Hand-over note after the visit to a rental firm that hires survey aircraft to mines and pipeline operators.

They want an electric fixed-wing drone that takes off and lands vertically, about 100 a year. It is a middle-priced product. Hirers change weekly, and few have rigged one before.

- **Payload:** 4 kg in all, hung underneath. Their 1 kg stabilised camera is part of that. It takes four M4 screws on an 80 mm square and hangs 148 mm below them.
- **Flight:** a 40 km circuit at 85 km/h with the camera.
- **Energy:** their own pack: 44.4 V, 16 Ah, 80 x 195 x 130 mm, 4 kg. To make packs last, steady hover with the camera should draw 2.2 kW.
- **Mass:** 14.5 kg ready to fly with the camera. Never above 25 kg at take-off, where other flight rules begin.
- **Room:** a 3.5 m square pad with everything turning, and 1.0 m of height. Taken apart, nothing longer than 1.9 m.
- **Rigging:** two people, hand keys, 15 minutes. Left and right must not be interchangeable where that would make it unsafe.
- **Abuse:** landings at three times its weight, rain, and skins from -10 to 50 °C.
- **Repair:** landing gear, motors, actuators and control surfaces change on site, without cutting anything open.
- **Stopping:** by hand, at least 0.6 m from any blade, and by radio. Neither may depend on the autopilot.
- **Faults:** one dead low-voltage supply must leave some control.

We have the usual light-aircraft shop: machining, sheet and wood work, plastics forming, printing, composites, bonding and painting. Outside suppliers cover castings, mouldings, extrusions, circuit boards, motors and electronics.

---

**Hover and cruise from one pack**

The pack holds 44.4 V x 16 Ah = 710 Wh, of which I plan to use 80 %, or 568 Wh. A plain multicopter drawing 2.2 kW would last 15 minutes and cover 22 km at 85 km/h. The circuit is 40 km, so a wing has to carry the weight.

Tilting the lift rotors would save a cruise motor. But a propeller that hovers well has a fine pitch. At 7.5 inches it needs 7,400 rpm just to keep up with 85 km/h, and my lift motors peak at 4,550. Tilt joints would also be wear points on a hired machine. So I take four fixed lift rotors and a separate 15 x 11 inch pusher.

I work with 17.3 kg with the camera and 20.3 kg with full payload. Each lift propeller is 610 mm across and gives about 41 N at 3,300 rpm for 1.3 N m. At 17.3 kg the four need about 1.9 kW at their shafts, which with 40 W for the electronics is 2.2 kW from the pack if motor and controller reach 88 %. Propellers of 457 mm would need a third more power.

| Drive | Needs | Has |
|---|---|---|
| Lift, full payload | 1.3 x 50/41 = 1.6 N m | 1.6 rated, 2.7 peak |
| Pusher at 85 km/h | 18 N of drag | about 32 N |
| Control surfaces | about 0.5 N m | 1 rated, 2 peak |

At full thrust the four give 312 N against 199 N of weight, or 1.57 times. Full-payload hover uses the whole continuous rating, so it must be short.

The wing has 0.59 m² and a NACA 4415 section. At 85 km/h it needs a lift coefficient of 0.84 with the camera and 0.99 with full payload. I ask for 90 km/h when fully loaded, which brings that back to 0.88.

**Two booms that do three jobs**

Each boom carries a front and a rear lift rotor and then runs aft to the tail, so the pusher turns freely between them. The middle of the rotors lies 210 mm behind the wing's leading edge, and the centre of gravity at about 216 to 233. The four motors therefore share the weight almost evenly.

An inverted V joins the booms. Its flat top ties the two panels together, and two ruddervators serve for pitch and yaw.

Strength hardly sizes the boom. A front motor at full thrust puts 78 N x 342 mm = 27 N m into the 28 x 26 tube, which is 48 MPa. Stiffness toward the tail does size it. The middle is a 46 x 44 carbon tube, 4.6 times as stiff in bending as the 28 x 26 for 1.7 times the weight. Slim tubes are spliced into its two ends.

The boom hangs under the wing on two seats, each clamped by two M4 bolts. Pins take the shear. The front pin has a round hole and the rear one a slot, because the aluminium ribs grow about 0.2 mm more than the carbon tube over 40 K.

A rear motor alone at full thrust twists the wing with 78 N x 0.647 m = 50 N m. Two 7075 ribs per boom lead that into a 34 mm carbon sleeve and the plywood skins. At the root a 22 mm rod, 123 mm behind the main joiner, stops the wing from turning.

The joiner is a 30 x 27 carbon tube, 880 mm long. Two motors at full thrust bend it with 156 N x 0.496 m = 77 N m where it enters the fuselage's carriers. That is 85 MPa.

**Skins that grow on tubes that don't**

Laid-up carbon shells would be lightest. They also cost a mould and hand labour for every skin, and this is a middle-priced machine whose skins will be broken. I give up mass here and choose by shape:

- Birch plywood, 0.5 to 0.8 mm, where a skin curves one way: the inner wing and the tail. It is laser-cut and bent hot.
- Vacuum-formed ABS, 0.6 to 0.9 mm, where it curves both ways: fuselage, booms and outer wings. Each half needs draft and a clean trim line.
- Sintered nylon for small complicated shapes: hatches, fairings, control surfaces, saddles and tail joints. A hundred sets don't repay injection tools.

Plywood hardly grows with heat, so it is bonded to every rib. ABS grows 3.4 mm in a metre over 40 K. Each outer wing and boom shell is therefore anchored at one station and slides on its tubes elsewhere. The boom shell's tail moves 3 mm and has 5 mm before it meets the collar's shoulder.

Frames and most inner ribs are laser-cut plywood. Most load fittings are milled or turned 6061.

**What the hirer touches**

The legs are 25 x 5 mm 7075 straps. Three times the full weight puts 149 N on each. Even if the outer screw hole took the whole moment, 149 N x 194 mm over 81 mm³ gives 356 MPa, below yield. The same load on two legs would bend them, so each comes off with two M5 screws. They keep the camera 113 mm off the ground.

Rigging takes 12 fasteners and two hex keys: an M5 bolt for each wing, four M4 bolts for each boom and a lock screw at each tail joint. Both wings go on before either boom, so that the aircraft stays on its feet. Connectors mate as the pieces meet. The starboard boom's plug is turned round, so neither boom seats on the wrong side with its propellers turning the wrong way.

Heavy leads run through the wing to a controller beside each lift motor. Loops of slack let servos, controllers and sockets be drawn out and unplugged. Servos sit behind covers in the lower skin. The control surfaces' hinge pins slide back once a screw is out. Most of the avionics lift out through the rear hatch.

The stop button is under the middle of the tail. It and a relay in the radio open the main contactor directly. Two fused feeds leave ahead of the contactor, each for one aileron, one ruddervator and one of the autopilot's two supply inputs. Each also has a 5 V, 1 A converter for the radio, and the two are joined through diodes. Fed by the autopilot, the radio would lose its stop with it.

In the shop, the frames are bonded into the belly before the top shell closes. Wings, booms and tail are built aside on their tubes.

**Against the brief**

- Payload 4 kg on the 80 mm square: the screws fit and full thrust is 1.57 times the weight, but hover isn't shown. It asks 1.6 N m of motors rated for 1.6, so their heating has to be measured and a time limit set before release.
- 40 km circuit: about 55 km estimated, from three minutes of hover and 0.7 kW in cruise. To be tested.
- Hover at 2.2 kW: to be tested, with nothing in hand.
- 14.5 kg with the camera: missed, at about 17.3 kg. The skins, about 2 kg in all, are only part of the price, so carbon ones wouldn't cure it. Will the firm accept 17.3 kg?
- Under 25 kg: met, 20.3 kg.
- Pad and height: met, 2.40 x 2.73 m with the rotors turning, and 0.90 m.
- Longest piece: met, a boom of 1.64 m, or 1.82 m with its front propeller turned lengthways.
- Rigging in 15 minutes: to be tested. Booms can't be swapped: met. The lift propellers travel on their booms. With one screw pattern for all, either hand would fit anywhere after a repair. So an anticlockwise propeller has its screws on a 23 mm circle and its motor on a 60 mm one, and a clockwise propeller on 27 mm and its motor at 44 x 32 mm. No two screws of a wrong part line up, and each hand has its own spare motor. The way each motor turns is still checked after a repair, since two crossed leads reverse it.
- Hard landing: the legs hold by calculation if all four share it; the bonded frames above them want a drop test. On two legs it is 712 MPa, against a yield of about 500, and they bend. That stays open: the straps must be thicker, unless the firm says that such a landing needn't count.
- Temperature: missed in the fuselage, to be tested elsewhere. The sliding joints allow 40 K, but the fuselage's ABS shells are bonded to every frame and may ripple. Only the main frame may hold them hard; the others need elastic glue, of a thickness to be worked out. The belly then slides 1.5 mm at the rear leg mount, 440 mm away, and has 0.5 mm, so the shells' openings and the seam with the pusher's cowl need more room. Rain: drains and foam seals are in, and want a spray test.
- Repair on site: met. A leg comes off with two M5 screws, a lift motor with four M4 from below, the pusher's motor once its cowl is off, a servo through its cover and a control surface by its hinge pins.
- Stop by hand: met, more than 0.8 m from the nearest blade. Stop by radio: met, since nothing it needs passes through the autopilot. The radio's 4 W at 5 V are 0.8 A, and either feed alone can give it 1 A.
- One dead supply: met for either feed. The pack and its main plug remain single.
- Price: not costed.

Three weak spots remain. Losing a lift motor in hover, or before the wing carries the weight, brings it down. So the autopilot keeps both inside a fence over ground cleared of people, and doesn't arm without one. How far the fence must reach has still to be worked out from height and speed. The tail is soft, with a first mode estimated near 6.4 Hz, and needs a ground test. With the battery out the balance point lies only about 100 mm ahead of the rear feet, or 80 mm with the camera off too, so packs are changed on level ground and nobody leans on the tail. A trestle in the kit, 1.3 m long and 430 mm high, stands under both tail tubes whenever the pack is out. That is 20 mm below them as drawn, since a tail at 6.4 Hz sags about 6 mm under its own weight.

**Shells that may ripple, and a fence without a size**

The model that follows doesn't have the fuselage's elastic joints, or the room that they need, or the trestle. The reach of the fence, the time limit for hover with full payload and the thickness of the legs hold up its release.

design.py (build123d, millimetres) builds the pieces and their assembly, and ends with product, the parts list, where each made piece names the folder of its shop programs. Its other words: bodies: what moves as one, the first standing still; joins: how the copies of a body hold; joints: a tree, each at 0 in the pose drawn; loops: pins that close a linkage; cables: drawn only; order: each copy with the way it comes from, and how far; show: about six seconds of the product at work; carries: the load of its use; yearly: how many are made in a year; spec: the ratings, loads, sizes and flows of such a product; drives: what moves each axis; tools: tool points with their payload; balances: it walks, flies, swims or balances. Part 1 of 5:

FILE: design.py
"""A lift-plus-cruise drone with four lift rotors, a pusher, two booms and an inverted-V tail.

x runs to port, y aft from the wing's leading edge at the root, z up from the floor.
"""
import math
from bisect import bisect
from functools import cache
from itertools import accumulate
from typing import NamedTuple

from build123d import *


# ---------------------------------------------------------------- Skeleton
HALF_SPAN = 1200
WING_Z = 527                      # leading edge at the root
INCIDENCE = 2                     # of the wing's chord to the booms and the rotors' discs
FUSELAGE_Z = 450                  # pusher axis, and the seam of the shells
BOOM_X, BOOM_Z = 574, 468
BOOM_DROP = WING_Z - BOOM_Z
ROTOR_Y = (-322, 742)
ROTOR_ANGLE = (39, 76)            # parked, from the x axis
PUSHER_ANGLE = 26
TAIL_Y, TAIL_Z = 1378, 884        # leading edge, chord plane of the flat
TAIL_SLOPE = 48
SIDES = (1, -1)                   # port, starboard

# ---------------------------------------------------------------- Skins and fits
# Plywood hardly grows with heat, so the skins of the tail, and of the wing as far as the booms, are bonded to every rib.
# ABS grows 3.4 in a metre in 40 K, so an outer wing and a boom's shell are each anchored at one station, and slide on their tubes everywhere else.
FUSELAGE_WALL, BOOM_WALL, WING_WALL = 0.7, 0.6, 0.9        # ABS, once the sheet has thinned on its mould
WING_PLY, TAIL_PLY = {1: 0.8, -1: 0.6}, 0.5                # the wing's upper and lower skin have their grain at 45 degrees, which makes a torsion box of them
BOND, SOFT_BOND = 0.08, 0.5       # glue lines: epoxy, and elastic polyurethane between materials that grow unlike
PLAY = 0.2                        # on each side of what goes into a sintered bore, or through a rib or former that slides on it
RIM = 0.085                       # each skin stops this far short of its seam
# A glass tape laps the fuselage's seams, pressed on through the hatches; the frames have a flat on each flank for it
TAPE_W, TAPE_T, TAPE_RELIEF = 15, 0.2, 1
# The seams that no hand reaches close on rigid strips, which are bonded into steps in the ribs and formers first
STRIP_REACH, NOSE_STRIP, ROOT_NOSE = 7, 1, 4.5             # in the outer wing's nose a nylon channel, how far aft and how thick; in the inner wing's a spruce moulding, how deep
BOOM_STRIP = (12, 0.8)
DRAFT = 2
SKIRT = 3                         # a mould runs on past the seam
PLY = 3
THICK_PLY, METAL_RIB, ABS_RIB = 4, 2.5, 2
CLEAR = {2.2: 2.5, 2.9: 3.3, 3: 3.4, 4: 4.5, 5: 5.5}
PILOT = {2.2: 1.8, 2.9: 2.3}      # for thread-forming screws
INSERT_D, INSERT_L = 5, 8         # M4 heat-set insert

# ---------------------------------------------------------------- Fuselage
# Mould lines: y, half width, height above the seam, depth below it, fullness above, fullness below
FUSELAGE = (
    (-388, 7, 3, 4, 2.2, 2.2), (-384, 23, 12, 18, 2.2, 2.2), (-371, 44, 30, 41, 2.3, 2.2), (-346, 70, 55, 69, 2.5, 2.3),
    (-308, 98, 81, 101, 2.7, 2.4), (-250, 123, 102, 135, 3.0, 2.5), (-150, 141, 115, 168, 3.3, 2.6), (-50, 149, 120, 180, 3.4, 2.7),
    (50, 148, 121, 180, 3.4, 2.7), (150, 140, 118, 175, 3.4, 2.7), (300, 119, 105, 151, 3.3, 2.6), (420, 93, 84, 113, 2.9, 2.4),
    (510, 68, 60, 75, 2.4, 2.2), (565, 48, 41, 46, 2.1, 2.1), (597, 27, 24, 25, 2.0, 2.0), (608, 8, 5, 5, 2.0, 2.0))
FUSELAGE_END = 597                # open round the propeller driver; the cooling air leaves here
# Hatches, port half from front to back: x, y, corner radius
FRONT_HATCH = ((56, -317, 52), (75, -160, 400), (84, -28, 14))
REAR_HATCH = ((96, 60, 4), (92, 225, 600), (54, 420, 36))
HATCH_GAP = 0.7
SILL_LAP, SILL_WIDTH, SILL_WALL = 6, 10, 1.4
GASKET, GASKET_FREE, GASKET_W = 1.2, 2, 3
# Magnets, port half: x, y, and the turn from aft toward the sill that carries each
# Two magnets hold with 10 N, so a hatch lifts with about 20 N at its rear edge
CATCHES = {FRONT_HATCH: ((52, -210, -90), (65, -65, -90)), REAR_HATCH: ((55, 77, 180), (76, 170, -90), (68, 262, -90), (45, 378, -90))}
CATCH_IN = 17                                                  # from a magnet to the hatch's edge
FINGER_W, FINGER_BEHIND, FINGER_UNDER, FINGER_DEPTH = 24, 10, 4, 9       # a well at a hatch's rear edge
MAGNET_D, MAGNET_H = 8, 3
STIFFENER_W, STIFFENER_H, TONGUE_W, TONGUE_LAP = 1, 6, 20, 6
STIFFENER_IN = 13                                              # from a hatch's edge to the rib that runs round it

# The inside of the fuselage, heights from the pusher axis
LEG_Y = (-6, 452)
MOUNT_L, MOUNT_W, MOUNT_H, MOUNT_WALL, MOUNT_FLOOR = 60, 28, 48, 2, 8
MOUNT_Z, MOUNT_WINDOW = (-185, -111), (24, 28)                  # the window's diameter and height
LEG_BOLT_X, KEEL_BOLT_Z = (8, 22), (24, 43)
NOSE_FRAME_Y, AFT_FRAME_Y = -265, 290
MAIN_FRAME_Y, LEG_FRAME_Y = (y + MOUNT_W / 2 + PLY / 2 for y in LEG_Y)
FIREWALL_T, FIREWALL_GAP = 3, 50
FIREWALL_Y = LEG_FRAME_Y + PLY / 2 + FIREWALL_GAP + FIREWALL_T / 2
FIREWALL_POSTS = [(s * x, z) for x, z in ((46, 15), (22, -48)) for s in SIDES]
FRAME_WIDTH = 16
TAB, TAB_X, TAB_PLAY = 16, 30, 0.15
FLOOR_Z, FLOOR_W = -112, 104      # underside of the battery floor
DECK_Z, DECK_W = -125, 124
SHELF_Z, SHELF_W = 14, 80
NOSE_SHELF_Z, NOSE_SHELF_L = -12, 36
REAR_KEEL_T, REAR_KEEL_TABS = 2, ((-133, 10), (-75, 12))                 # each tab's middle and height
KEEL_X, REAR_KEEL_X = (MOUNT_L / 2 + BOND + thick / 2 for thick in (PLY, REAR_KEEL_T))
BEAM_H, STOP_H = 24, 14           # deck beams; the battery's rear stops
CARRIER_X, CARRIER_Z = 78, 46     # wing carriers: middle, lower edge
BATTERY = (80, 195, 130)
BATTERY_Y = NOSE_FRAME_Y + PLY / 2 + BATTERY[1] / 2
STOP_Y = BATTERY_Y + BATTERY[1] / 2 + 2 + TAB / 2
STRAP_Y, STRAP_W, STRAP_T = (-215, -110), 25, 1.5
MAIN_PLUG, MAIN_PLUG_Z = (26, 20, 14), -84
PITOT_Y, PITOT_D, PITOT_DROP, PITOT_REACH = -150, 8, 84, 65
INLET_Y, INLET_X, INLET = -68, (-24, 0, 24), (12, 50)
PAYLOAD_Y, PAYLOAD_POSTS, PAYLOAD_DROP = 110, (108, 80), 60
PAYLOAD_PLATE, PAYLOAD_SQUARE = (124, 100, 4), 80              # four M4 on an 80 square
RANGER, RANGER_Y = (44, 20, 22), 191
# All that is on the deck and the shelves stands on standoffs, and each screw that holds it lies under a hatch, clear of the wing's tubes
BOARD, BOARD_RADIUS, BOARD_Y, BOARD_HOLES, BOARD_LIFT = (96, 136, 1.6), 3, 180, (86, 126), 12
CONTACTOR, CONTACTOR_EARS, CONTACTOR_Y = (36, 56, 18), 66, 74.5
TAP_X, TAP_AHEAD, FUSE, FUSE_LUG = 19, 12, (11, 20, 16), 1.5   # the contactor's two live taps, and the fuse holder that is screwed on each
PUSHER_ESC_Y = 268
GIMBAL_LEAD_AT, PUSHER_LEAD_Z, GROMMET_D = (-18, 102), -21, 12
CRADLE_L, CRADLE_W, CRADLE_Y, CRADLE_Z, CRADLE_GAP = 88, (134, 108), 159, 12, 40      # it lifts out between the wing's tubes
CRADLE_POSTS, LUG_X, LUG_W = (98, 76), 62, 8
BUFFER_D, BUFFER_H, BUFFER_STUD, BUFFERS = 12, 15, 8, (64, 70)
TRAY = (80, 92)
AUTOPILOT, COMPUTER, RADIO, AIR_DATA = (46, 84, 22), (90, 56, 26), (34, 58, 14), (28, 20, 12)
UNIT_INSET = 5                    # tapped holes from a unit's edges
RECEIVER_D, RECEIVER_H, RECEIVER_EARS, RECEIVER_Y = 54, 15, 64, -294       # in the nose, 130 from the nearest magnet and 200 from the battery's leads
RADIO_EARS, RADIO_Y = 68, 340
# Leads at the power board: x, y of each outlet, and the pitch of the heavy poles
OUTLETS = {"battery": (0, -59), "port feed": (33, -59), "starboard feed": (-33, -59), "port": (39, -16), "starboard": (-39, -16), "pusher": (0, -16),
           "starboard servos": (-32, 62), "backup": (-17, 62), "radio": (-8, 62), "payload": (0, 62), "logic": (17, 62), "port servos": (32, 62)}
POLE_PITCH, BOOM_PITCH, BATTERY_PITCH = 7.2, 11, 14            # XT60, XT90, 7 mm bullets

# ---------------------------------------------------------------- Legs
LEG_T, LEG_W, LEG_RADIUS = 5, 25, 30
LEG_KNEE_X, LEG_ANKLE_X, TOE_X = 52, 184, 226
FOOT_L, FOOT_T = 20, 3

# ---------------------------------------------------------------- Wing
ROOT_X, ROOT_CHORD = 147, 312
SEAM_X = 594.8                    # the plywood, with a straight taper, meets the ABS here, in line with the latch plates' edge
# The outer wing: x, leading edge, trailing edge
WING = ((570, 15.5, 292), (660, 22, 284.5), (800, 37, 273), (900, 53, 264), (995, 75, 256), (1070, 106, 248), (1127, 140, 241), (1170, 184, 236), (1205, 227, 233))
WING_FOIL, CREST = (0.15, 0.04), 0.4                           # thickness and camber, and the camber's share of the chord: NACA 4415
# Spars and ribs, heights from the chord plane
JOINER_Y, JOINER_Z, JOINER_D, JOINER_WALL, JOINER_L = 95, 10.3, 30, 1.5, 880
SLEEVE_D, CENTRE_SLEEVE_D, SLEEVE_BORE, SLEEVE_END = 34, 32, 30.1, 594.5
# A boom's pitching moment, 50 N m at most, goes by its two metal ribs into the sleeve and the plywood skins, and by the root rib to the incidence rod
RIB_HUB_L, RIB_HUB_WALL, RIB_EAR_R, RIB_EAR_D, RIB_EAR_ANGLE = 8, 1.7, 23, 8, 25
ROD_Y, ROD_Z, ROD_HOLE, ROD_BORE, ROD_L = 218, 9.4, 22, 19, 320
ROD_D = ROD_HOLE - 0.05
SPAR_Y, SPAR_Z, SPAR_D, SPAR_FROM, SPAR_L = 124, 7, 16, 440, 585
PLUG_L, BOLT_SEAT_D, BOLT_SEAT_Z = 12, 16, -10
WING_BOLT_X = JOINER_L / 2 - PLUG_L / 2
LOOM_Y, LOOM_Z, LOOM_SLOT = 160, 10, (28, 17)
# Every connector is screwed on from outside, and a loop in the wing's leads lets either socket be drawn out 80
ROOT_PLUG, ROOT_PLUG_DEPTH, ROOT_EARS, ROOT_EAR_T, SHELL_LOOM_HOLE = (32, 16), (8, 14), 42, 2, 24      # the depths are the plug's and the socket's
LOOP_X, LOOP_Y = (478, 528), 215
FAIRING_FROM, FAIRING_WALL, FAIRING_PLATE = 85, 1, 1.5
RIB_X = {"First rib": 225, "Inner rib": 300, "Third rib": 375, "Joiner rib": 450, "Outer rib": 780, "Aileron rib": 900, "Tip rib": 1090}
STRIP_END = 1120
RIB_EDGE = 4.5                    # left round a rib's windows
# Ailerons
AILERON_X = (642, 1013)
AILERON_HINGE = (218, 5.5)        # y, z
AILERON_SERVO_X = 745
AILERON_SWING = 20

# ---------------------------------------------------------------- Control surfaces and servos
FLAP_WALL, FLAP_COVE = 0.9, 0.55                               # the skins end this share of the nose radius ahead of the hinge
FLAP_GAP = 2.5                                                 # 3.5 of end float: the nylon grows 1.7 in 40 K, and is sintered within 1.1
HINGE_PIN_D, HINGE_PIN_L, BUSH_D, BUSH_FLANGE = 3, 21, 4.5, (7.5, 0.75)
HINGE_BORE = (3.1, 23)                                         # reamed after sintering
PIN_OUT = FLAP_GAP + PLY + 3                                   # a pin reaches through its rib wherever the surface floats
PIN_NECK_D, PIN_NECK_W, PIN_NECK_AT, PIN_SLIDE = 1.7, 2.6, 17.5, PIN_OUT    # a screw beside its neck locks a pin; without it the pin slides back, and the surface comes out
PIN_SCREW_BEHIND, PIN_SCREW_BELOW = 2, 6.5                     # from the hinge
REAR_SPAR_AHEAD = 13              # of the hinge
SERVO, SERVO_AXIS, SERVO_LUG = (36, 40, 15), 10, (12, 7, 2)
ARM_L, ARM_T, ARM_FACE, PUSHROD_L = 22, 4, 5, 60
BALL_D, BALL_W, HORN_T = 6, 6, 3
BAY, BAY_AT, BAY_LAP, BAY_SCREWS, BAY_WALL = (70, 58), (-11, 10), 3, (60, 46), 0.85
ARM_SLOT = (14, 30)

# ---------------------------------------------------------------- Booms, heights from the boom's axis
BOOM = (
    (-444, 6, 3, 3, 2.0, 2.0), (-440, 21, 10, 10, 2.0, 2.0), (-426, 41, 19, 19, 2.1, 2.0), (-394, 59, 30, 30, 2.3, 2.1),
    (-345, 67, 38, 37, 2.6, 2.2), (-295, 62, 41, 38, 2.7, 2.2), (-215, 45, 42, 36, 2.5, 2.2), (-135, 43, 44, 35, 2.3, 2.2),
    (-60, 44, 52, 34, 2.3, 2.2), (5, 44, 68, 34, 2.2, 2.2), (80, 44, 57, 34, 2.2, 2.2), (180, 44, 56, 34, 2.2, 2.2),
    (290, 44, 54, 34, 2.2, 2.2), (380, 45, 47, 35, 2.3, 2.2), (500, 51, 44, 36, 2.4, 2.2), (640, 59, 43, 38, 2.6, 2.2),
    (740, 63, 39, 38, 2.7, 2.2), (790, 55, 33, 33, 2.5, 2.1), (840, 35, 25, 25, 2.2, 2.0), (900, 23, 20, 20, 2.0, 2.0),
    (1000, 17, 17, 17, 2.0, 2.0), (1145, 16, 16, 16, 2.0, 2.0))
COLLAR_Y, COLLAR_L, COLLAR_D, COLLAR_SOCKET, COLLAR_WEB = 1128, 66, 32, 22, 8
# The shells' tail slides on the collar's spigot, under its fairing: it laps 8, and moves 3 each way
COLLAR_SPIGOT, SHELL_LAP = (31, 13), 8
BULGE_D, BULGE_END_D, BULGE_TAPERS = 42, 36, (18, 14)
# A boom is three high-modulus tubes (130 GPa): a wide one where the tail's moment is greatest, and a slim one spliced into each end of it.
# With the wing's twist, the tail then gives 0.7 for each newton on a side
BOOM_TUBE_D, BOOM_TUBE_BORE, BOOM_TUBE_Y = 46, 44, (20, 605)
END_TUBE_D, END_TUBE_BORES, FRONT_TUBE_FROM = 28, (26, 25), -350
SPLICE_L, SPLICE_LIP, SPLICE_WALL, SPLICE_WEBS = 70, 2, 1, 8
WELL_D = 116
# Where the upper shell is open under the wing and its latch covers, port half: x, y, corner radius
SADDLE_OPENING = ((22.5, -60.5, 22), (22.5, 0, 12), (35, 22, 12), (31, 110, 300), (29, 272, 12), (22.5, 296, 12), (22.5, 362.5, 22))
FORMER_Y = (-175, -85, 400, 595, 850)                          # these slide
ANCHOR_Y, ANCHOR_TOP = 240, 12                                 # this former alone is bonded to a tube
CABLE_WINDOW, CABLE_Z = (36, 8), 30.5
ESC, ESC_EARS, ESC_OFF = (36, 64, 16), 74, 90                  # a controller's screw lies in the well of its motor
ESC_Y = (ROTOR_Y[0] + ESC_OFF, ROTOR_Y[1] - ESC_OFF)
BOOM_PLUG, BOOM_PLUG_EARS, PLUG_NOSE = (32, 26, 13), 40, (20, 16, 6)
SOCKET_Z, SOCKET_BACK, SOCKET_LUG, LUG_PEG = (-9, 13, 19), 20, 8, 4      # the socket's face, ears and top; the width of its back shell
RING_WALL, RING_L, CRADLE_TOP = 2, 18, 21.5
SEAT_W, SEAT_L, SEAT_TOP, SEAT_FLANGE, SEAT_WALL, SEAT_BLEND = 52, 52, 20, 3, 2, 5.1
SEAT_WINDOW, BORE_LEAD_IN = 24, 0.8
STATION_PIN = (3, 8)                                           # sets each motor seat and saddle along and round the boom's tube
VENT, VENT_X = (8, 50), (-12, 12)
DRAIN_D, DRAIN_OFF = 8, 7                                      # a drain lies at the low end of each closed bay, so far from its former
DRAIN_Y = [*(y + DRAIN_OFF for y in (*FORMER_Y[:2], FORMER_Y[4])), *(y - DRAIN_OFF for y in (ANCHOR_Y, *FORMER_Y[2:4]))]
LEAD_HOLE_Y = 211
# Two bolts clamp each of a boom's two seats to a hardpoint, through a latch plate on the wing; a cover on the boom carries the plate's line on.
# Heights are from the wing's chord plane
PLATE_W, PLATE_T, PLATE_CORNER, PLATE_SEAM = 48, 2, 23, 0.4
FRONT_PLATE_FROM, FRONT_PLATE_SLOPE, FRONT_PLATE_L = (66, 28.6), 13, 61
FRONT_PLATE_SCREWS, FRONT_PLATE_PITCH = (29, 44), 24           # the first row holds the plate, and the second the boom
REAR_PLATE_FROM, REAR_PLATE_L, REAR_PLATE_CORNER = (257, 12), 34, 6
REAR_PLATE_SCREWS, REAR_PLATE_PITCH = 11, 22
COVER_L, COVER_T, COVER_END, COVER_DROOP = 72, 1, 13, 5
HARDPOINT_W = 36
FRONT_POINT_Y, FRONT_POINT_Z, FRONT_PIN_Y = (16, 52), -13, 45
REAR_POINT_Y, REAR_POINT_Z, REAR_PIN_Y = (REAR_PLATE_FROM[0], REAR_PLATE_FROM[0] + REAR_PLATE_L), -4, 281
FRONT_POINT_SCREWS, REAR_POINT_SCREWS = ((47.5, 17.5), (47.5, -7.5)), ((262, 3.5), (286, 7))       # y, z of the M3 through each boom rib
# Holes that lighten the hardpoints: x, y, diameter, and in front the side that each is drilled from, upper (1) or lower (-1)
FRONT_POINT_BORES = ((0, 26, 14, 1), (0, 43, 12, 1), (0, 26, 14, -1))
REAR_POINT_BORES = ((0, 267, 14), (11, 278, 10), (-11, 278, 10))
FRONT_SLOT_Y, FRONT_SLOT_Z, FRONT_SLOT_H = 31, 4.5, 17         # it begins behind the bolts, which clamp solid metal
FRONT_BOLT_L, BARREL_NUT, BARREL_DEPTH = 45, (8, 12), 39.5
PIN_D, PIN_L, PIN_REACH = 6, 20, 8
PIN_SLOT_L = 7                                                 # the rear pin lies in a slot, since the wing's ribs grow with heat and the boom's tube doesn't
SADDLE_Y, SADDLE_L, SADDLE_SEAT, SADDLE_PILLAR, INSERT_BOSS = (40, 275), 30, 4, 12, 11
PAD_W, PAD_WALL, PAD_FOOT, PAD_GAP = 44, 1, 41, 1.5

# ---------------------------------------------------------------- Tail
NECK_D, NECK_PLAY, NECK_SHOWN, NECK_FLANGE, NECK_TAIL = 26, 0.06, 34, 3, 24
NECK_BORE, NECK_HOLLOW, NECK_NOSE = 17, 22, 20                 # the nose keeps a thick wall for the lock screw
NECK_Y = COLLAR_Y + COLLAR_SOCKET + COLLAR_WEB
LOCK_Y = COLLAR_Y + 44            # the screw under the collar
TAIL_TUBE_D, TAIL_TUBE_BORE, TAIL_TUBE_L = 36, 34, 272
TAIL_TUBE_Y = COLLAR_Y + COLLAR_L + NECK_SHOWN + NECK_FLANGE
TAIL_CHORD, TAIL_FOIL = 326, (0.09, 0)                         # NACA 0009
TAIL_NOSE = (3, 8)                # a spruce leading edge: what shows of it, and its depth with the rebates for the skins
TAIL_ROOT_Y, TAIL_ROOT_D = (-16, 356), (38.5, 42)              # from the tail's leading edge
TAIL_CONE = ((0, 21, 21, 0), (90, 21, 22, 1), (200, 19, 22, 4), (290, 15, 19, 8), (345, 10, 13, 11), (366, 5, 7, 12), (371, 1.5, 2, 12))  # y, half width, half height, rise
CONE_LAP, PRINT_WALL, ROOT_WALL = 8, 0.9, 1.4
STUB, KNEE_ARM, SPIGOT = 26, 9, 14
PANEL_REACH = (TAIL_Z - BOOM_Z) / math.sin(math.radians(TAIL_SLOPE))
KNEE_X = BOOM_X - PANEL_REACH * math.cos(math.radians(TAIL_SLOPE))
SKIN_GAP = 0.15
PANEL_L = PANEL_REACH - STUB - KNEE_ARM - 2 * SKIN_GAP
FLAT_L = 2 * (KNEE_X - KNEE_ARM - SKIN_GAP)
TAIL_SPAR_Y, TAIL_SPAR_D, TAIL_LEAD_Y = (70, 135), 10, 156
RUDDER_L, RUDDER_HINGE, RUDDER_SWING = 370, (246, 0), 25
# The stop button faces aft under the middle of the tail, 0.8 m from the nearest blade; its seat is bonded to the fin of a rib
SWITCH_Z, SWITCH_BUSH, SWITCH_L, SWITCH_HEAD = -20, (16, 12), 28, (24, 13)
SWITCH_FIN_Y, SWITCH_SEAT_H, SWITCH_BAY, SWITCH_WALL, SWITCH_PLATE = (256, 280), 22, (23, 38), 1.6, 4

# ---------------------------------------------------------------- Motors and propellers
MOTOR_D, MOTOR_SKIRT, MOTOR_RIM, MOTOR_CROWN, MOTOR_BOSS_D, MOTOR_H = 110, 9, 42, 45, 50, 53
MOTOR_BASE_D, MOTOR_BASE_H, MOTOR_PCD, MOTOR_PITCH = 70, 8, 60, (44, 32)              # four M4, on a 60 circle under an anticlockwise motor, and at 44 x 32 under a clockwise one
STATOR_D, STATOR_BORE, STATOR_Z = 98, 72, (19, 27)
SLOTS, POLES = 24, 28
MOTOR_BEARING, MOTOR_BEARING_Z, TOWER_D = (12, 24, 6), (1, 30), 27   # 6901
HUB_D, HUB_H, HUB_PCD, HUB_PILOT = 37, 9, {1: 23, -1: 27}, 10               # four M3, on a 23 circle for an anticlockwise propeller (1), and on a 27 one for a clockwise
CAP_D, CAP_T, CAP_THREAD, CAP_STEM, CAP_RUN_OUT = 38, 2, 6, 18, 3
CAP_BOSS_D, CAP_BOSS_H, CAP_FLATS = 20, 3, 17                  # under the disc, for a thin spanner
# Blades: radius, chord, sweep toward the leading edge, rise, pitch angle, thickness
LIFT_BLADE = ((12, 22, 0, 4, 3, 6), (30, 31, 0, 4.5, 8, 5.5), (52, 45, -1, 8, 14, 5), (82, 48, -2, 17, 17, 4.5), (125, 52, -3, 24, 13, 4.2),
              (185, 48, -2, 31, 9, 3.6), (240, 39, 0, 36, 7.5, 2.8), (280, 29, 1, 40, 6.5, 2), (298, 18, 1, 41, 6, 1.4), (305, 5, 1, 41, 6, 0.8))
PUSHER_BLADE = ((12, 15, 0, 6, 12, 8), (27, 21, 0, 4, 14, 7), (46, 46, -1, 0, 15, 6), (70, 55, -2, -5, 17, 5), (112, 45, -1, -10, 18, 3.8),
                (155, 36, 1, -14, 16, 2.6), (177, 29, 1, -16, 14, 1.8), (187, 18, 1, -17, 13, 1.2), (190.5, 6, 1, -17.5, 13, 0.8))
PUSHER_D, PUSHER_L, PUSHER_PCD, PUSHER_SHAFT = 58, 54, 30, 8   # four M4 on a 30 circle, M8 shaft
FIREWALL_BORE, MOTOR_PLATE_D = 60, 66
PLATE_BOLT_R, PLATE_BOLT_ANGLES = 36, (-12, -90, -168)         # all below the seam, where a driver reaches them
COWL_Y, COWL_LUG, COWL_LUG_X, COWL_SCREW_Z = FIREWALL_Y + FIREWALL_T / 2, (10, 9, 10), 58, -8
DRIVER_D, PUSHER_HUB_Y, PUSHER_HUB_H, PUSHER_STUD = 38, 612, 13, 26
SPINNER_LAND, SPINNER_H, SPINNER_TIP, SPINNER_SLOPE = 6, 37, 4, 28     # the plain band at its foot, its height, the radius of its tip, its flank

# ---------------------------------------------------------------- Camera gimbal under the belly
GIMBAL_FLANGE, GIMBAL_NECK_D, GIMBAL_NECK_H, GIMBAL_BALL_D, GIMBAL_DROP = (96, 3), 66, 26, 104, 96

UP = (Align.CENTER, Align.CENTER, Align.MIN)
DOWN = (Align.CENTER, Align.CENTER, Align.MAX)


# ================================================================ Lofting and sketching
@cache
def faired(rows):
    """The rows as a smooth function of a share, 0 to 1, of the way through them."""
    steps = [math.hypot(b[0] - a[0], 3 * (b[1] - a[1]), 3 * (b[2] - a[2])) for a, b in zip(rows, rows[1:])]
    run = [0, *accumulate(steps)]
    rates = [[(v - u) / h for u, v in zip(a, b)] for a, b, h in zip(rows, rows[1:], steps)]
    slopes = [rates[0], *rates]
    for _ in range(30 * (len(rows) > 2)):       # relaxed until the curvature is the same on both sides of each row
        inner = [[(3 * (p * k + q * h) - k * u - h * v) / (2 * (h + k)) for p, q, u, v in zip(a, b, before, after)]
                 for a, b, h, k, before, after in zip(rates, rates[1:], steps, steps[1:], slopes, slopes[2:])]
        first, last = ([(3 * p - u) / 2 for p, u in zip(rates[k], inner[k])] for k in (0, -1))
        slopes = [first, *inner, last]

    def row(share):
        k = min(max(bisect(run, share * run[-1]) - 1, 0), len(steps) - 1)
        t, h = (share * run[-1] - run[k]) / steps[k], steps[k]
        return [(1 + 2 * t) * (1 - t) ** 2 * a + t * (1 - t) ** 2 * h * p + t * t * (3 - 2 * t) * b + t * t * (t - 1) * h * q
                for a, b, p, q in zip(rows[k], rows[k + 1], slopes[k], slopes[k + 1])]
    return row


@cache
def share_at(rows, station):
    low, high = 0, 1
    for _ in range(40):
        middle = (low + high) / 2
        low, high = (middle, high) if faired(rows)(middle)[0] < station else (low, middle)
    return low


def grown(surface, s, t, grow):
    """The point (s, t) of a surface, moved out along its normal."""
    step = 1e-4
    normal = (surface(s + step, t) - surface(s - step, t)).cross(surface(s, t + step) - surface(s, t - step))
    return surface(s, t) + normal.normalized() * grow


def curve(points):
    return Edge.make_spline(points, parameters=list(range(len(points))))


def two_sided(upper, lower):
    """The wire round two splines that run the same way."""
    return Wire([curve(upper), Edge.make_line(upper[-1], lower[-1]), curve(lower[::-1]), Edge.make_line(lower[0], upper[0])])


def hull_surface(rows, side):
    """The mould line of half a fuselage or boom, crown up: s runs aft, t from port over the crown."""
    def surface(s, t):
        y, half, top, bottom, full_top, full_bottom = faired(rows)(s)
        high, full = (top, full_top) if side > 0 else (bottom, full_bottom)
        across, up = math.cos(math.pi * t), math.sin(math.pi * t)
        reach = (abs(across) ** full + abs(up) ** full) ** (-1 / full)
        z = RIM + (high - RIM) * reach * up
        return Vector(reach * across * (half - z * math.tan(math.radians(DRAFT))), y, z)
    return surface


def hull_lines(rows, side, grow, span):
    """The points of each section of a half between two y, grown from its mould line."""
    first, last = (share_at(rows, y) for y in span)
    count, lines = round((48 if rows is FUSELAGE else 80) * (last - first)) + 1, []
    for i in range(count + 1):
        points = [grown(hull_surface(rows, side), first + (last - first) * i / count, k / 24, grow) for k in range(25)]
        if i == 0 and span[0] == rows[0][0]:
            points = [Vector(p.X, span[0] - grow, p.Z) for p in points]
        elif i in (0, count):
            points = [slid(rows, side, grow, span[i > 0], k / 24) for k in range(25)]
        lines.append([Vector(p.X, p.Y, side * (p.Z if 0 < k < 24 else RIM)) for k, p in enumerate(points)])
    return lines


def slid(rows, side, grow, y, t):
    """The grown point that lies in the plane at y."""
    station = y
    for _ in range(6):
        point = grown(hull_surface(rows, side), share_at(rows, station), t, grow)
        station += y - point.Y
    return Vector(point.X, y, point.Z)


def sheet_through(lines):
    """A smooth face through rows of points, and its edges: first row, last row, and the two sides."""
    face = Face.make_surface_from_array_of_points(lines, tol=0.008, min_deg=3, max_deg=3)
    middles = lines[0][len(lines[0]) // 2], lines[-1][len(lines[0]) // 2], lines[len(lines) // 2][0], lines[len(lines) // 2][-1]
    return face, [min(face.edges(), key=lambda edge: edge.distance_to(point)) for point in middles]


def between(outer, inner):
    """The solid between two such faces."""
    (a, a_edges), (b, b_edges) = sheet_through(outer), sheet_through(inner)
    return Solid(Shell([a, b, *(Face.make_surface_from_curves(*pair) for pair in zip(a_edges, b_edges))]))


@cache
def hull(rows, side, grow, span):
    """The solid upper (1) or lower (-1) half of a fuselage or boom, on a drafted skirt."""
    lines, flare = hull_lines(rows, side, grow, span), SKIRT * math.tan(math.radians(DRAFT))
    return between(lines, [[Vector((line[0].X + flare) * (1 - k / 12), line[0].Y, -side * SKIRT) for k in range(25)] for line in lines])


@cache
def roof(outer, inner, span):
    """What lies between two offsets of the fuselage's upper mould line."""
    return between(*(hull_lines(FUSELAGE, 1, grow, span) for grow in (outer, inner)))


def shell(rows, side, wall, end):
    """Half a fuselage or boom as it is formed: shut at the nose, open at y = end."""
    (outer, a), (inner, b) = (sheet_through(hull_lines(rows, side, grow, (rows[0][0], end))) for grow in (wall, 0))
    noses = [Edge.make_line(edge @ 0, edge @ 1) for edge in (a[0], b[0])]
    tails = [Edge.make_line(a[1] @ k, b[1] @ k) for k in (0, 1)]
    flats = [*a[2:], *b[2:], *noses, *tails], [a[0], noses[0]], [b[0], noses[1]], [a[1], b[1], *tails]
    return Solid(Shell([outer, inner, *(Face(Wire(edges)) for edges in flats)]))


def hoop(rows, y, thick=PLY, inset=BOND):
    """The outline of a frame that stands at y inside the shells, with x across and y up."""
    halves = []
    for side in SIDES:
        faces = [[hull_surface(rows, side)(share_at(rows, y + way * thick / 2), k / 24) for k in range(25)] for way in SIDES]
        line = [Vector(min(a.X, b.X, key=abs), min(a.Z, b.Z)) for a, b in zip(*faces)]
        ways = [after - before for before, after in zip([line[0], *line], [*line[1:], line[-1]])]
        line = [p + way.normalized().rotate(Axis.Z, 90) * inset for p, way in zip(line, ways)]
        halves.append([Vector(p.X, side * (p.Y if 0 < k < 24 else 0.5)) for k, p in enumerate(line)])
    return Face(two_sided(*halves))


def taped_hoop(rows, y):
    """That outline with a flat on each flank, which passes the seam's tape."""
    face = hoop(rows, y)
    with BuildSketch() as sketch:
        add(face)
        Rectangle(face.bounding_box().size.X - 2 * TAPE_RELIEF, 2 * WING_Z, mode=Mode.INTERSECT)
    return sketch.sketch


def lapping(point, first, last, count, thick, bond):
    """A tape or strip inside a seam. point(s, share, grow) lies at s along the seam, and that share of the lap above (1) or below (-1) it."""
    return between(*(lap_lines(point, first, last, count, grow) for grow in (-bond, -bond - thick)))


def lap_lines(point, first, last, count, grow):
    return [[point(first + (last - first) * i / count, k / 11, grow) for k in range(-11, 12, 2)] for i in range(count + 1)]


def flank(rows, width):
    """The points of a lap of this width in the port seam of a fuselage or boom."""
    def point(s, share, grow):
        side = 1 if share > 0 else -1
        high = faired(rows)(s)[2 if side > 0 else 3]
        x, y, z = grown(hull_surface(rows, side), s, math.asin(abs(share) * width / 2 / high) / math.pi, grow)
        return Vector(x, y, side * z)
    return point


def crown(y, x=0):
    """Height of the fuselage's upper mould line."""
    _, half, top, _, full, _ = faired(FUSELAGE)(share_at(FUSELAGE, y))
    return top * (1 - (x / half) ** full) ** (1 / full)


@cache
def outline(half, grow=0):
    """A symmetric outline with rounded corners, from its port half."""
    corners = [*half, *((-x, y, r) for x, y, r in half[::-1])]
    with BuildSketch() as sketch:
        Polygon(*(corner[:2] for corner in corners), align=None)
        for x, y, radius in corners:
            fillet(sketch.vertices().sort_by_distance((x, y, 0))[0], radius)
        if grow:
            offset(amount=grow, kind=Kind.INTERSECTION)
    return sketch.sketch


class Section(NamedTuple):
    """An aerofoil: y of its edges, its thickness and camber as shares of the chord, and the wall of its skins."""
    lead: float
    trail: float
    thickness: float
    camber: float
    wall: float


class Panel(NamedTuple):
    """A length of aerofoil: its rows (x, leading edge, trailing edge), its thickness and camber, and the wall of its skins."""
    rows: tuple
    foil: tuple
    wall: float

    def section(self, x):
        return Section(*faired(self.rows)(share_at(self.rows, x))[1:], *self.foil, self.wall)


OUTER_WING = Panel(WING, WING_FOIL, WING_WALL)
INNER_WING = {side: Panel(((ROOT_X, 0, ROOT_CHORD), (SEAM_X, *OUTER_WING.section(SEAM_X)[:2])), WING_FOIL, wall) for side, wall in WING_PLY.items()}
TAIL = Panel(((-PANEL_REACH / 2, 0, TAIL_CHORD), (PANEL_REACH / 2, 0, TAIL_CHORD)), TAIL_FOIL, TAIL_PLY)
TAIL_SECTION = TAIL.section(0)
DIP, TRAIL_GAP = 0.3, 0.05        # each side's mould line runs on past the seam at the nose, and ends just clear of it at the trailing edge


def wing_section(x):
    return (INNER_WING[1] if x < SEAM_X else OUTER_WING).section(x)


def foil(section, side, q):
    """A point of an aerofoil's mould line: y, and height from the seam. q is the root of the share of the chord."""
    chord, share = section.trail - section.lead, q * q
    form = 5 * section.thickness * (0.2969 * q - 0.126 * share - 0.3516 * share ** 2 + 0.2843 * share ** 3 - 0.1036 * share ** 4)
    arch = 1 - ((share - CREST) / (CREST if share < CREST else 1 - CREST)) ** 2
    return section.lead + chord * share, chord * (form + side * section.camber * arch) - DIP + (DIP + TRAIL_GAP) * share


def seam_station(section):
    """The q at which a side leaves the seam."""
    return DIP / (5 * section.thickness * 0.2969 * (section.trail - section.lead))


def skin_z(section, side, y):
    """z of an aerofoil's upper or lower mould line at y."""
    return side * foil(section, side, math.sqrt((y - section.lead) / (section.trail - section.lead)))[1]


def nose_point(section, share, grow):
    """A point of an aerofoil's nose, grown from its mould line; the share runs from -1 below to 1 above, as far aft as a joining strip reaches."""
    first, last = seam_station(section), math.sqrt(STRIP_REACH / (section.trail - section.lead))

    def point(share):
        side = 1 if share > 0 else -1
        y, high = foil(section, side, first + abs(share) * (last - first))
        return Vector(y, side * high)
    return point(share) + (point(share + 0.01) - point(share - 0.01)).normalized().rotate(Axis.Z, 90) * grow


def strip_point(x, share, grow):
    y, z, _ = nose_point(wing_section(x), share, grow)
    return Vector(x, y, z)


def foil_lines(panel, side, grow):
    """The points of each section of a panel's upper or lower side, grown from its mould line."""
    def surface(s, q):
        x, *edges = faired(panel.rows)(s)
        return Vector(x, *foil(Section(*edges, *panel.foil, panel.wall), side, q))

    count, lines = 32 if panel is OUTER_WING else 4, []
    for i in range(count + 1):
        points = [grown(surface, i / count, 1.01 * (0.4 * k / 30 + 0.6 * (k / 30) ** 2), grow) for k in range(31)]
        lines.append([Vector(surface(i / count, 0).X if i in (0, count) else p.X, p.Y, side * p.Z) for p in points])
    return lines


@cache
def foil_half(panel, side, grow=0):
    """The solid half under that side, on a skirt that is drafted at both ends."""
    lines = foil_lines(panel, side, grow)
    middle = (lines[0][0].X + lines[-1][0].X) / 2
    return between(lines, [[Vector(middle + 1.015 * (p.X - middle), p.Y, -side * SKIRT) for p in line] for line in lines])


@cache
def foil_sheet(panel, side, outer, inner):
    """What lies between two offsets of that side."""
    return between(*(foil_lines(panel, side, grow) for grow in (outer, inner)))


def profile(*sections, grow=-BOND, end=None):
    """The face inside all the given aerofoil sections, grown from their mould lines and cut square at y = end."""
    lead = max(section.lead for section in sections)
    end = end or min(section.trail for section in sections)
    halves = []
    for side in SIDES:
        stations = [lead + (end - lead) * (k / 30) ** 2.4 for k in range(1, 31)]
        line = [Vector(y, min(side * skin_z(section, side, y) for section in sections)) for y in stations]
        ways = [after - before for before, after in zip([line[0], *line], [*line[1:], line[-1]])]
        line = [p + way.normalized().rotate(Axis.Z, 90) * grow for p, way in zip(line, ways) if p.Y > (0 if grow > 0 else 0.1 - 2.5 * grow)]
        halves.append([Vector(p.X, side * p.Y) for p in line])
    return Face(two_sided(*halves))


def behind(face, y):
    """What lies behind y of such a face."""
    with BuildSketch() as sketch:
        add(face)
        with Locations((y, 0)):
            Rectangle(2 * TAIL_CHORD, TAIL_CHORD, align=(Align.MIN, Align.CENTER), mode=Mode.INTERSECT)
    return sketch.sketch


def stepped_outline(*sections, end):
    """The face of an outer wing's rib, stepped at its nose to carry the joining strip."""
    section = max(sections)
    step, nose = section.lead + STRIP_REACH + 1, [nose_point(section, k / 11, -2 * BOND - NOSE_STRIP) for k in range(-11, 12, 2)]
    with BuildSketch() as sketch:
        with BuildLine():
            add(curve(nose))
            Polyline(nose[-1], (step + 1, nose[-1].Y), (step + 1, nose[0].Y), nose[0])
        make_face()
        add(behind(profile(*sections, end=end), step))
    return sketch.sketch


def window(section, front, back):
    """A round-ended opening in a rib, between two y."""
    def end(edge, way):
        radius = 0
        for _ in range(3):
            top, bottom = (skin_z(section, side, edge + way * radius) for side in SIDES)
            radius = round(min((top - bottom) / 2 - RIB_EDGE, (back - front) / 2 - 1), 1)
        return Vector(edge + way * radius, round((top + bottom) / 2, 1)), radius

    (a, first), (b, second) = end(front, 1), end(back, -1)
    angle = math.degrees(math.acos((first - second) / (b - a).length))
    up, down = ((b - a).normalized().rotate(Axis.Z, side * angle) for side in SIDES)
    with BuildSketch() as sketch:
        with BuildLine():
            Line(b + up * second, a + up * first)
            TangentArc(a + up * first, a + down * first, tangent=up.rotate(Axis.Z, 90))
            Line(a + down * first, b + down * second)
            TangentArc(b + down * second, b + up * second, tangent=down.rotate(Axis.Z, 90))
        make_face()
    return sketch.sketch


def skin(panel, side, trim):
    """An upper or lower aerofoil skin, trimmed to an outline."""
    with BuildPart() as part:
        add(foil_sheet(panel, side, panel.wall, 0))
        with BuildSketch(Plane.XY.offset(side * RIM)):
            add(trim)
        extrude(amount=BOOM_DROP, dir=(0, 0, side), mode=Mode.INTERSECT)
    return part.part


def plate(sketch, thick=PLY):
    """A flat piece, standing on z = 0."""
    with BuildPart() as part:
        extrude(sketch, amount=thick, dir=(0, 0, 1))
    return part.part


def moulding(section, length):
    """A length of one section, along x about its middle."""
    with BuildPart() as part:
        with BuildSketch(across(-length / 2)):
            add(section)
        extrude(amount=length, dir=(1, 0, 0))
    return part.part


def mirrored(piece):
    with BuildPart() as part:
        add(piece)
        mirror(about=Plane.YZ, mode=Mode.REPLACE)
    return part.part


def grid(size, at=(0, 0)):
    """The four corners of a rectangle."""
    return [(at[0] + i * size[0] / 2, at[1] + j * size[1] / 2) for i in SIDES for j in SIDES]


def circle_of_four(diameter):
    return grid((diameter / math.sqrt(2),) * 2)


def folds(strap):
    """Where each flat of a strap begins: it runs along x, with its underside on z = 0.
    A strap is its flats, the bends between them (up is positive), the corner radii at its two ends, and its holes."""
    places = [Location()]
    for length, angle in zip(strap["flats"], strap["bends"]):
        centre = strap["thick"] + strap["radius"] if angle > 0 else -strap["radius"]
        places.append(places[-1] * Pos(length, 0, centre) * Rot(0, -angle, 0) * Pos(0, 0, -centre))
    return places


def bent(strap):
    """A strip of sheet with square bends."""
    places, width, thick, last = folds(strap), strap["width"], strap["thick"], len(strap["bends"])
    with BuildPart() as part:
        for k, (place, length) in enumerate(zip(places, strap["flats"])):
            with BuildSketch(Plane(place)) as flat:
                Rectangle(length, width, align=(Align.MIN, Align.CENTER))
                if k in (0, last):
                    fillet(flat.vertices().group_by(Axis.X)[-1 if k else 0], strap["ends"][k > 0])
                for _, x, y, diameter in (hole for hole in strap["holes"] if hole[0] == k):
                    with Locations((x, y)):
                        Circle(diameter / 2, mode=Mode.SUBTRACT)
            extrude(amount=thick)
        for place, length, angle in zip(places, strap["flats"], strap["bends"]):
            centre = thick + strap["radius"] if angle > 0 else -strap["radius"]
            with BuildSketch(Plane(place * Pos(length, 0, thick / 2) * Rot(0, 90, 0))):
                Rectangle(thick, width)
            revolve(axis=Axis((length, 0, centre), (0, -angle, 0)).located(place), revolution_arc=abs(angle))
    return part.part


def turned(points):
    """A round piece about z, from the corners (radius, height) of its section."""
    with BuildPart() as part:
        with BuildSketch(Plane.XZ):
            Polygon(*points, align=None)
        revolve(axis=Axis.Z)
    return part.part


def tube(outside, bore, length):
    with BuildPart() as part:
        Cylinder(outside / 2, length, align=UP)
        Cylinder(bore / 2, length, align=UP, mode=Mode.SUBTRACT)
    return part.part


def across(x=0):
    """A plane square to the span: y and z are its own x and y."""
    return Plane.YZ.offset(x)


def along(y=0):
    """A plane square to the line of flight, facing forward: x and z are its own x and y."""
    return Plane.XZ.offset(-y)


# ================================================================ Fuselage
RIGGING = Rot(-INCIDENCE, 0, 0)
WING_IN_HULL, WING_IN_BOOM = (Pos(0, 0, WING_Z - z) * RIGGING for z in (FUSELAGE_Z, BOOM_Z))


def rigged(y, z, datum=WING_IN_HULL):
    """y and z, in the fuselage or a boom, of a point of the wing's section."""
    return tuple((datum * Pos(0, y, z)).position)[1:]


JOINER_AT, ROD_AT, LOOM_AT = rigged(JOINER_Y, JOINER_Z), rigged(ROD_Y, ROD_Z), rigged(LOOM_Y, LOOM_Z)
RIB_EAR_AT = [(-RIB_EAR_R * math.cos(math.radians(RIB_EAR_ANGLE)), s * RIB_EAR_R * math.sin(math.radians(RIB_EAR_ANGLE))) for s in SIDES]
ROOT_SCREW_AT = [(LOOM_Y + s * ROOT_EARS / 2, LOOM_Z) for s in SIDES]
# Holes through both flanks of the top shell: y, z, diameter
FLANK_HOLES = [(*JOINER_AT, CENTRE_SLEEVE_D + 1), (*ROD_AT, ROD_HOLE + 1), (*LOOM_AT, SHELL_LOOM_HOLE)]
PAYLOAD_POST_AT = grid(PAYLOAD_POSTS, (0, PAYLOAD_Y))
REAR_KEEL_TOP = MOUNT_Z[1] + MOUNT_H


def finger_well(hatch, grow=0):
    with BuildSketch() as sketch:
        with Locations((0, hatch[-1][1] + (FINGER_BEHIND - FINGER_UNDER) / 2)):
            RectangleRounded(FINGER_W + 2 * grow, FINGER_BEHIND + FINGER_UNDER + 2 * grow, 6 + grow)
    return sketch.sketch


def top_openings():
    with BuildSketch() as sketch:
        for hatch in CATCHES:
            add(outline(hatch))
            add(finger_well(hatch))
    return sketch.sketch


def make_top_shell():
    with BuildPart() as part:
        add(shell(FUSELAGE, 1, FUSELAGE_WALL, FUSELAGE_END))
        extrude(top_openings(), amount=WING_Z, dir=(0, 0, 1), mode=Mode.SUBTRACT)
        with BuildSketch(across()):
            for y, z, diameter in FLANK_HOLES:
                with Locations((y, z)):
                    Circle(diameter / 2)
        extrude(amount=2 * ROOT_X, both=True, mode=Mode.SUBTRACT)
    return part.part

def belly_openings():
    """For the leg mounts, the cooling air, the range finder, the payload's posts and the pitot mast"""
    with BuildSketch() as sketch:
        with Locations(*((0, y) for y in LEG_Y)):
            RectangleRounded(MOUNT_L + 1, MOUNT_W + 1, 4)
        with Locations(*((x, INLET_Y) for x in INLET_X)):
            SlotOverall(INLET[1], INLET[0], rotation=90)
        with Locations((0, RANGER_Y)):
            RectangleRounded(RANGER[0] + 4, RANGER[1] + 4, 4)
        with Locations(*PAYLOAD_POST_AT, (0, PITOT_Y)):
            Circle(5)
        with Locations(GIMBAL_LEAD_AT):
            SlotOverall(20, 10)
    return sketch.sketch


def make_belly_shell():
    with BuildPart() as part:
        add(shell(FUSELAGE, -1, FUSELAGE_WALL, COWL_Y))
        extrude(belly_openings(), amount=WING_Z, dir=(0, 0, -1), mode=Mode.SUBTRACT)
    return part.part


@cache
def make_port_hull_tape():
    return lapping(flank(FUSELAGE, TAPE_W), *(share_at(FUSELAGE, y) for y in (FUSELAGE[2][0], FIREWALL_Y - 2 * FIREWALL_T)), 60, TAPE_T, BOND / 2)


def make_starboard_hull_tape():
    return mirrored(make_port_hull_tape())


COWL_SCREW_Y, COWL_SEAT_X = COWL_Y + 5.5, COWL_LUG_X + 2


def make_pusher_cowl():
    """The belly behind the firewall; it comes off to let the pusher's motor out"""
    def screw_axes(x):
        return Locations(*(Pos(s * x, COWL_SCREW_Y, COWL_SCREW_Z) * Rot(0, s * 90, 0) for s in SIDES))

    with BuildPart() as part:
        with screw_axes(COWL_LUG_X):
            Cylinder(4.4, 12, align=UP)
        add(hull(FUSELAGE, -1, FUSELAGE_WALL / 2, (COWL_Y - 20, FUSELAGE_END)), mode=Mode.INTERSECT)
        add(between(*(hull_lines(FUSELAGE, -1, grow, (COWL_Y + 0.4, FUSELAGE_END)) for grow in (FUSELAGE_WALL, FUSELAGE_WALL - PRINT_WALL))))
        with screw_axes(COWL_SEAT_X):
            Cylinder(3.1, 12, align=UP, mode=Mode.SUBTRACT)
            Cylinder(CLEAR[2.9] / 2, 12, mode=Mode.SUBTRACT)
    return part.part


def make_cowl_lug():
    """Bonded behind the firewall, which is its y = 0"""
    with BuildPart() as part:
        Box(*COWL_LUG, align=(Align.CENTER, Align.MIN, Align.CENTER))
        with Locations((0, COWL_SCREW_Y - COWL_Y, 0)):
            Cylinder(PILOT[2.9] / 2, COWL_LUG[0], rotation=(0, 90, 0), mode=Mode.SUBTRACT)
    return part.part


def reach(hatch):
    return hatch[0][1] - 20, hatch[-1][1] + 20


def layer(hatch, plan, outer, inner):
    """What lies over a plan between two offsets of the fuselage's crown."""
    with BuildPart() as part:
        extrude(plan, amount=WING_Z, dir=(0, 0, 1))
        add(roof(outer, inner, reach(hatch)), mode=Mode.INTERSECT)
    return part.part


def band(hatch, outer, inner):
    with BuildSketch() as sketch:
        add(outline(hatch, outer))
        add(outline(hatch, inner), mode=Mode.SUBTRACT)
    return sketch.sketch


def catches(hatch):
    """The faces on which a hatch's magnets meet the sill's, each with its y toward the sill"""
    return [Pos(s * x, y, round(min(crown(*at) for at in grid((2 * MAGNET_D,) * 2, (y, x))) - 7)) * Rot(0, 0, s * turn) for x, y, turn in CATCHES[hatch] for s in SIDES]


def hatch_gasket(hatch):
    """Drawn at its free thickness; the hatch squeezes it by 40% at the magnets, and by over 20% between them."""
    return layer(hatch, band(hatch, GASKET_W - SILL_WIDTH + 2, -SILL_WIDTH + 2), GASKET_FREE - GASKET, -GASKET)


def hatch_sill(hatch):
    """The recessed flange under a hatch, with a lug for each magnet and a well for a finger"""
    with BuildSketch() as flange:
        add(band(hatch, SILL_LAP, -SILL_WIDTH))
        add(finger_well(hatch, SILL_LAP / 2))
    with BuildPart() as part:
        add(layer(hatch, flange.sketch, -BOND, -GASKET - SILL_WALL))
        add(layer(hatch, finger_well(hatch, SILL_WALL), -GASKET - SILL_WALL / 2, -FINGER_DEPTH - SILL_WALL))
        for catch in catches(hatch):
            foot = catch * Pos(0, CATCH_IN - 6, -4.5)
            with Locations(foot):
                Box(MAGNET_D + 3, 4, crown(foot.position.Y, abs(foot.position.X)) - foot.position.Z + 0.5, align=UP)
        add(layer(hatch, outline(hatch, -0.5), 5, -GASKET), mode=Mode.SUBTRACT)
        add(layer(hatch, finger_well(hatch), 5, -FINGER_DEPTH), mode=Mode.SUBTRACT)
        with Locations(*(catch * Pos(0, 4, 0) for catch in catches(hatch))):
            Box(MAGNET_D + 3, CATCH_IN + 1, 4.5, align=DOWN)
        with Locations(*catches(hatch)):
            Cylinder(MAGNET_D / 2 + PLAY, MAGNET_H, align=DOWN, mode=Mode.SUBTRACT)
    return part.part


def hatch_lid(hatch):
    """Under the lid run ribs: one round its edge holds it on the gasket, and each cross rib ends in two magnets. A tongue hooks under the sill in front"""
    front = hatch[0][1] + SILL_WIDTH + 2
    under_sill = -GASKET - SILL_WALL - PLAY
    with BuildSketch() as plan:
        with Locations(*((0, y) for _, y, _ in CATCHES[hatch])):
            Rectangle(2 * ROOT_X, STIFFENER_W)
        with Locations((0, hatch[0][1])):
            Rectangle(STIFFENER_W, hatch[-1][1] - hatch[0][1], align=(Align.CENTER, Align.MIN))
        add(outline(hatch, -STIFFENER_IN), mode=Mode.INTERSECT)
        add(band(hatch, STIFFENER_W / 2 - STIFFENER_IN, -STIFFENER_W / 2 - STIFFENER_IN))
    with BuildSketch() as tongue_root:
        with Locations((0, front + 6)):
            Rectangle(TONGUE_W, 12)
    with BuildSketch() as tongue:
        with Locations((0, front - 2 - TONGUE_LAP)):
            Rectangle(TONGUE_W - 2, TONGUE_LAP + 10, align=(Align.CENTER, Align.MIN))
    with BuildPart() as bosses:
        with Locations(*catches(hatch)):
            Cylinder(MAGNET_D / 2 + 1.8, 30, align=UP)
    with BuildPart() as part:
        add(bosses.part)
        add(hull(FUSELAGE, 1, -2, reach(hatch)), mode=Mode.INTERSECT)
        add(layer(hatch, plan.sketch, FUSELAGE_WALL / 2, -STIFFENER_H))
        add(layer(hatch, tongue_root.sketch, FUSELAGE_WALL / 2, under_sill - 1))
        add(layer(hatch, tongue.sketch, under_sill, under_sill - 2))
        with Locations(*(catch * Pos(0, 0, MAGNET_H) for catch in catches(hatch))):
            Cylinder(MAGNET_D / 2 + PLAY, 2 * MAGNET_H, align=DOWN, mode=Mode.SUBTRACT)
        add(layer(hatch, outline(hatch, -HATCH_GAP), PRINT_WALL, 0))
    return part.part


def make_front_hatch():
    return hatch_lid(FRONT_HATCH)


def make_rear_hatch():
    return hatch_lid(REAR_HATCH)


def make_front_gasket():
    return hatch_gasket(FRONT_HATCH)


def make_rear_gasket():
    return hatch_gasket(REAR_HATCH)


def make_front_sill():
    return hatch_sill(FRONT_HATCH)


def make_rear_sill():
    return hatch_sill(REAR_HATCH)


def frame(y, bars, floors=(), carriers=False, hatch=0):
    """A ring frame. bars: cross bars (from z, to z); floors: slots (z, thickness) for their tabs; hatch: half width of the relief under a sill."""
    with BuildSketch() as opening:
        add(hoop(FUSELAGE, y, inset=FRAME_WIDTH + 4 * bool(hatch)))
        for low, high in bars:
            with Locations((0, (low + high) / 2)):
                Rectangle(2 * ROOT_X, high - low, mode=Mode.SUBTRACT)
        if carriers:
            with Locations(*((s * (CARRIER_X + 30), CARRIER_Z + 40) for s in SIDES)):
                Rectangle(80, 96, mode=Mode.SUBTRACT)
    with BuildSketch() as relief:
        if hatch:
            Rectangle(2 * hatch, WING_Z, align=(Align.CENTER, Align.MIN))
            add(hoop(FUSELAGE, y, inset=7), mode=Mode.SUBTRACT)
    with BuildSketch() as sketch:
        add(taped_hoop(FUSELAGE, y))
        add(opening.sketch, mode=Mode.SUBTRACT)
        if hatch:
            add(relief.sketch, mode=Mode.SUBTRACT)
        for z, thick in floors:
            with Locations(*((s * TAB_X, z + thick / 2) for s in SIDES)):
                Rectangle(TAB + TAB_PLAY, thick + TAB_PLAY, mode=Mode.SUBTRACT)
        if carriers:
            with Locations(*((s * CARRIER_X, CARRIER_Z + TAB) for s in SIDES)):
                Rectangle(THICK_PLY + TAB_PLAY, TAB + TAB_PLAY, mode=Mode.SUBTRACT)
    return sketch.sketch


def make_nose_frame():
    """It is also the battery's end stop."""
    return plate(frame(NOSE_FRAME_Y, [(-140, -84), (-20, 0)], [(FLOOR_Z, THICK_PLY), (NOSE_SHELF_Z, PLY)], hatch=73))


def make_main_frame():
    with BuildSketch() as sketch:
        add(frame(MAIN_FRAME_Y, [(MOUNT_Z[0], MAIN_PLUG_Z + 15)], [(FLOOR_Z, THICK_PLY), (DECK_Z, THICK_PLY)], carriers=True))
        with Locations((0, MAIN_PLUG_Z)):
            Rectangle(MAIN_PLUG[0] + TAB_PLAY, MAIN_PLUG[2] + TAB_PLAY, mode=Mode.SUBTRACT)
        with Locations(*((s * 62, MAIN_PLUG_Z - 8) for s in SIDES)):
            SlotOverall(72, 26, mode=Mode.SUBTRACT)
        with Locations(*((s * 60, DECK_Z - 18) for s in SIDES)):
            SlotOverall(36, 16, mode=Mode.SUBTRACT)
    return plate(sketch.sketch)


def keel_slots(z, high):
    with BuildSketch() as sketch:
        with Locations(*((s * REAR_KEEL_X, z) for s in SIDES)):
            Rectangle(REAR_KEEL_T + TAB_PLAY, high + TAB_PLAY)
    return sketch.sketch


def make_aft_frame():
    with BuildSketch() as sketch:
        add(frame(AFT_FRAME_Y, [(-160, DECK_Z + 10), (SHELF_Z - 8, SHELF_Z + 10)], [(DECK_Z, THICK_PLY), (SHELF_Z, PLY)], carriers=True, hatch=89))
        add(keel_slots(*REAR_KEEL_TABS[0]), mode=Mode.SUBTRACT)
    return plate(sketch.sketch)


def make_leg_frame():
    with BuildSketch() as sketch:
        add(frame(LEG_FRAME_Y, [(-120, FIREWALL_POSTS[-1][1] + 7), (SHELF_Z - 8, SHELF_Z + 10)], [(SHELF_Z, PLY)]))
        add(keel_slots(*REAR_KEEL_TABS[1]), mode=Mode.SUBTRACT)
        with Locations(*FIREWALL_POSTS):
            Circle(CLEAR[3] / 2, mode=Mode.SUBTRACT)
    return plate(sketch.sketch)


PLATE_BOLT_AT = [(PLATE_BOLT_R * math.cos(math.radians(a)), PLATE_BOLT_R * math.sin(math.radians(a))) for a in PLATE_BOLT_ANGLES]


def make_firewall():
    """A rim and a hub on spokes, between which the cooling air passes. Four posts take the pusher's thrust and torque to the leg frame."""
    with BuildSketch() as air:
        add(hoop(FUSELAGE, FIREWALL_Y, FIREWALL_T, inset=5))
        Circle(PLATE_BOLT_R + 5, mode=Mode.SUBTRACT)
        with Locations((0, COWL_SCREW_Z)):
            Rectangle(2 * ROOT_X, COWL_LUG[2] + 2, mode=Mode.SUBTRACT)
            Rectangle(10, ROOT_X, align=(Align.CENTER, Align.MIN), mode=Mode.SUBTRACT)
        for x, z in FIREWALL_POSTS:
            SlotCenterPoint((x, z), (1.5 * x, 1.5 * z), 9, mode=Mode.SUBTRACT)
    with BuildSketch() as sketch:
        add(hoop(FUSELAGE, FIREWALL_Y, FIREWALL_T))
        add(air.sketch, mode=Mode.SUBTRACT)
        Circle(FIREWALL_BORE / 2, mode=Mode.SUBTRACT)
        with Locations(*PLATE_BOLT_AT):
            Circle(3 / 2, mode=Mode.SUBTRACT)
        with Locations(*FIREWALL_POSTS):
            Circle(CLEAR[3] / 2, mode=Mode.SUBTRACT)
    return plate(sketch.sketch, FIREWALL_T)


def make_motor_plate():
    """The pusher's motor is screwed to it on the bench; it seats behind the firewall."""
    with BuildSketch() as sketch:
        Circle(MOTOR_PLATE_D / 2)
        for x, y in PLATE_BOLT_AT:
            SlotCenterPoint((x * 0.8, y * 0.8), (x, y), 11)
        Circle(6, mode=Mode.SUBTRACT)
        for points, diameter in ((PLATE_BOLT_AT, CLEAR[3]), (circle_of_four(PUSHER_PCD), CLEAR[4]), ([(0, PUSHER_LEAD_Z)], GROMMET_D), ([(-22, 0), (22, 0), (0, 22)], 12)):
            with Locations(*points):
                Circle(diameter / 2, mode=Mode.SUBTRACT)
    return plate(sketch.sketch, FIREWALL_T)


def make_grommet():
    """Lines the motor plate's hole round the pusher's three leads."""
    bore, seat = GROMMET_D / 2 - 1.2, GROMMET_D / 2 - 0.05
    return turned([(bore, -FIREWALL_T), (seat, -FIREWALL_T), (seat, 0), (seat + 1.5, 0), (seat + 1.5, 1.5), (bore, 1.5)])


def floor(front, back, width):
    """A board between two frames, with two tabs into each."""
    with BuildSketch() as sketch:
        with Locations((0, (front + back) / 2)):
            Rectangle(width, back - front - PLY)
            with Locations(*((s * TAB_X, 0) for s in SIDES)):
                Rectangle(TAB, back - front + PLY)
    return sketch.sketch
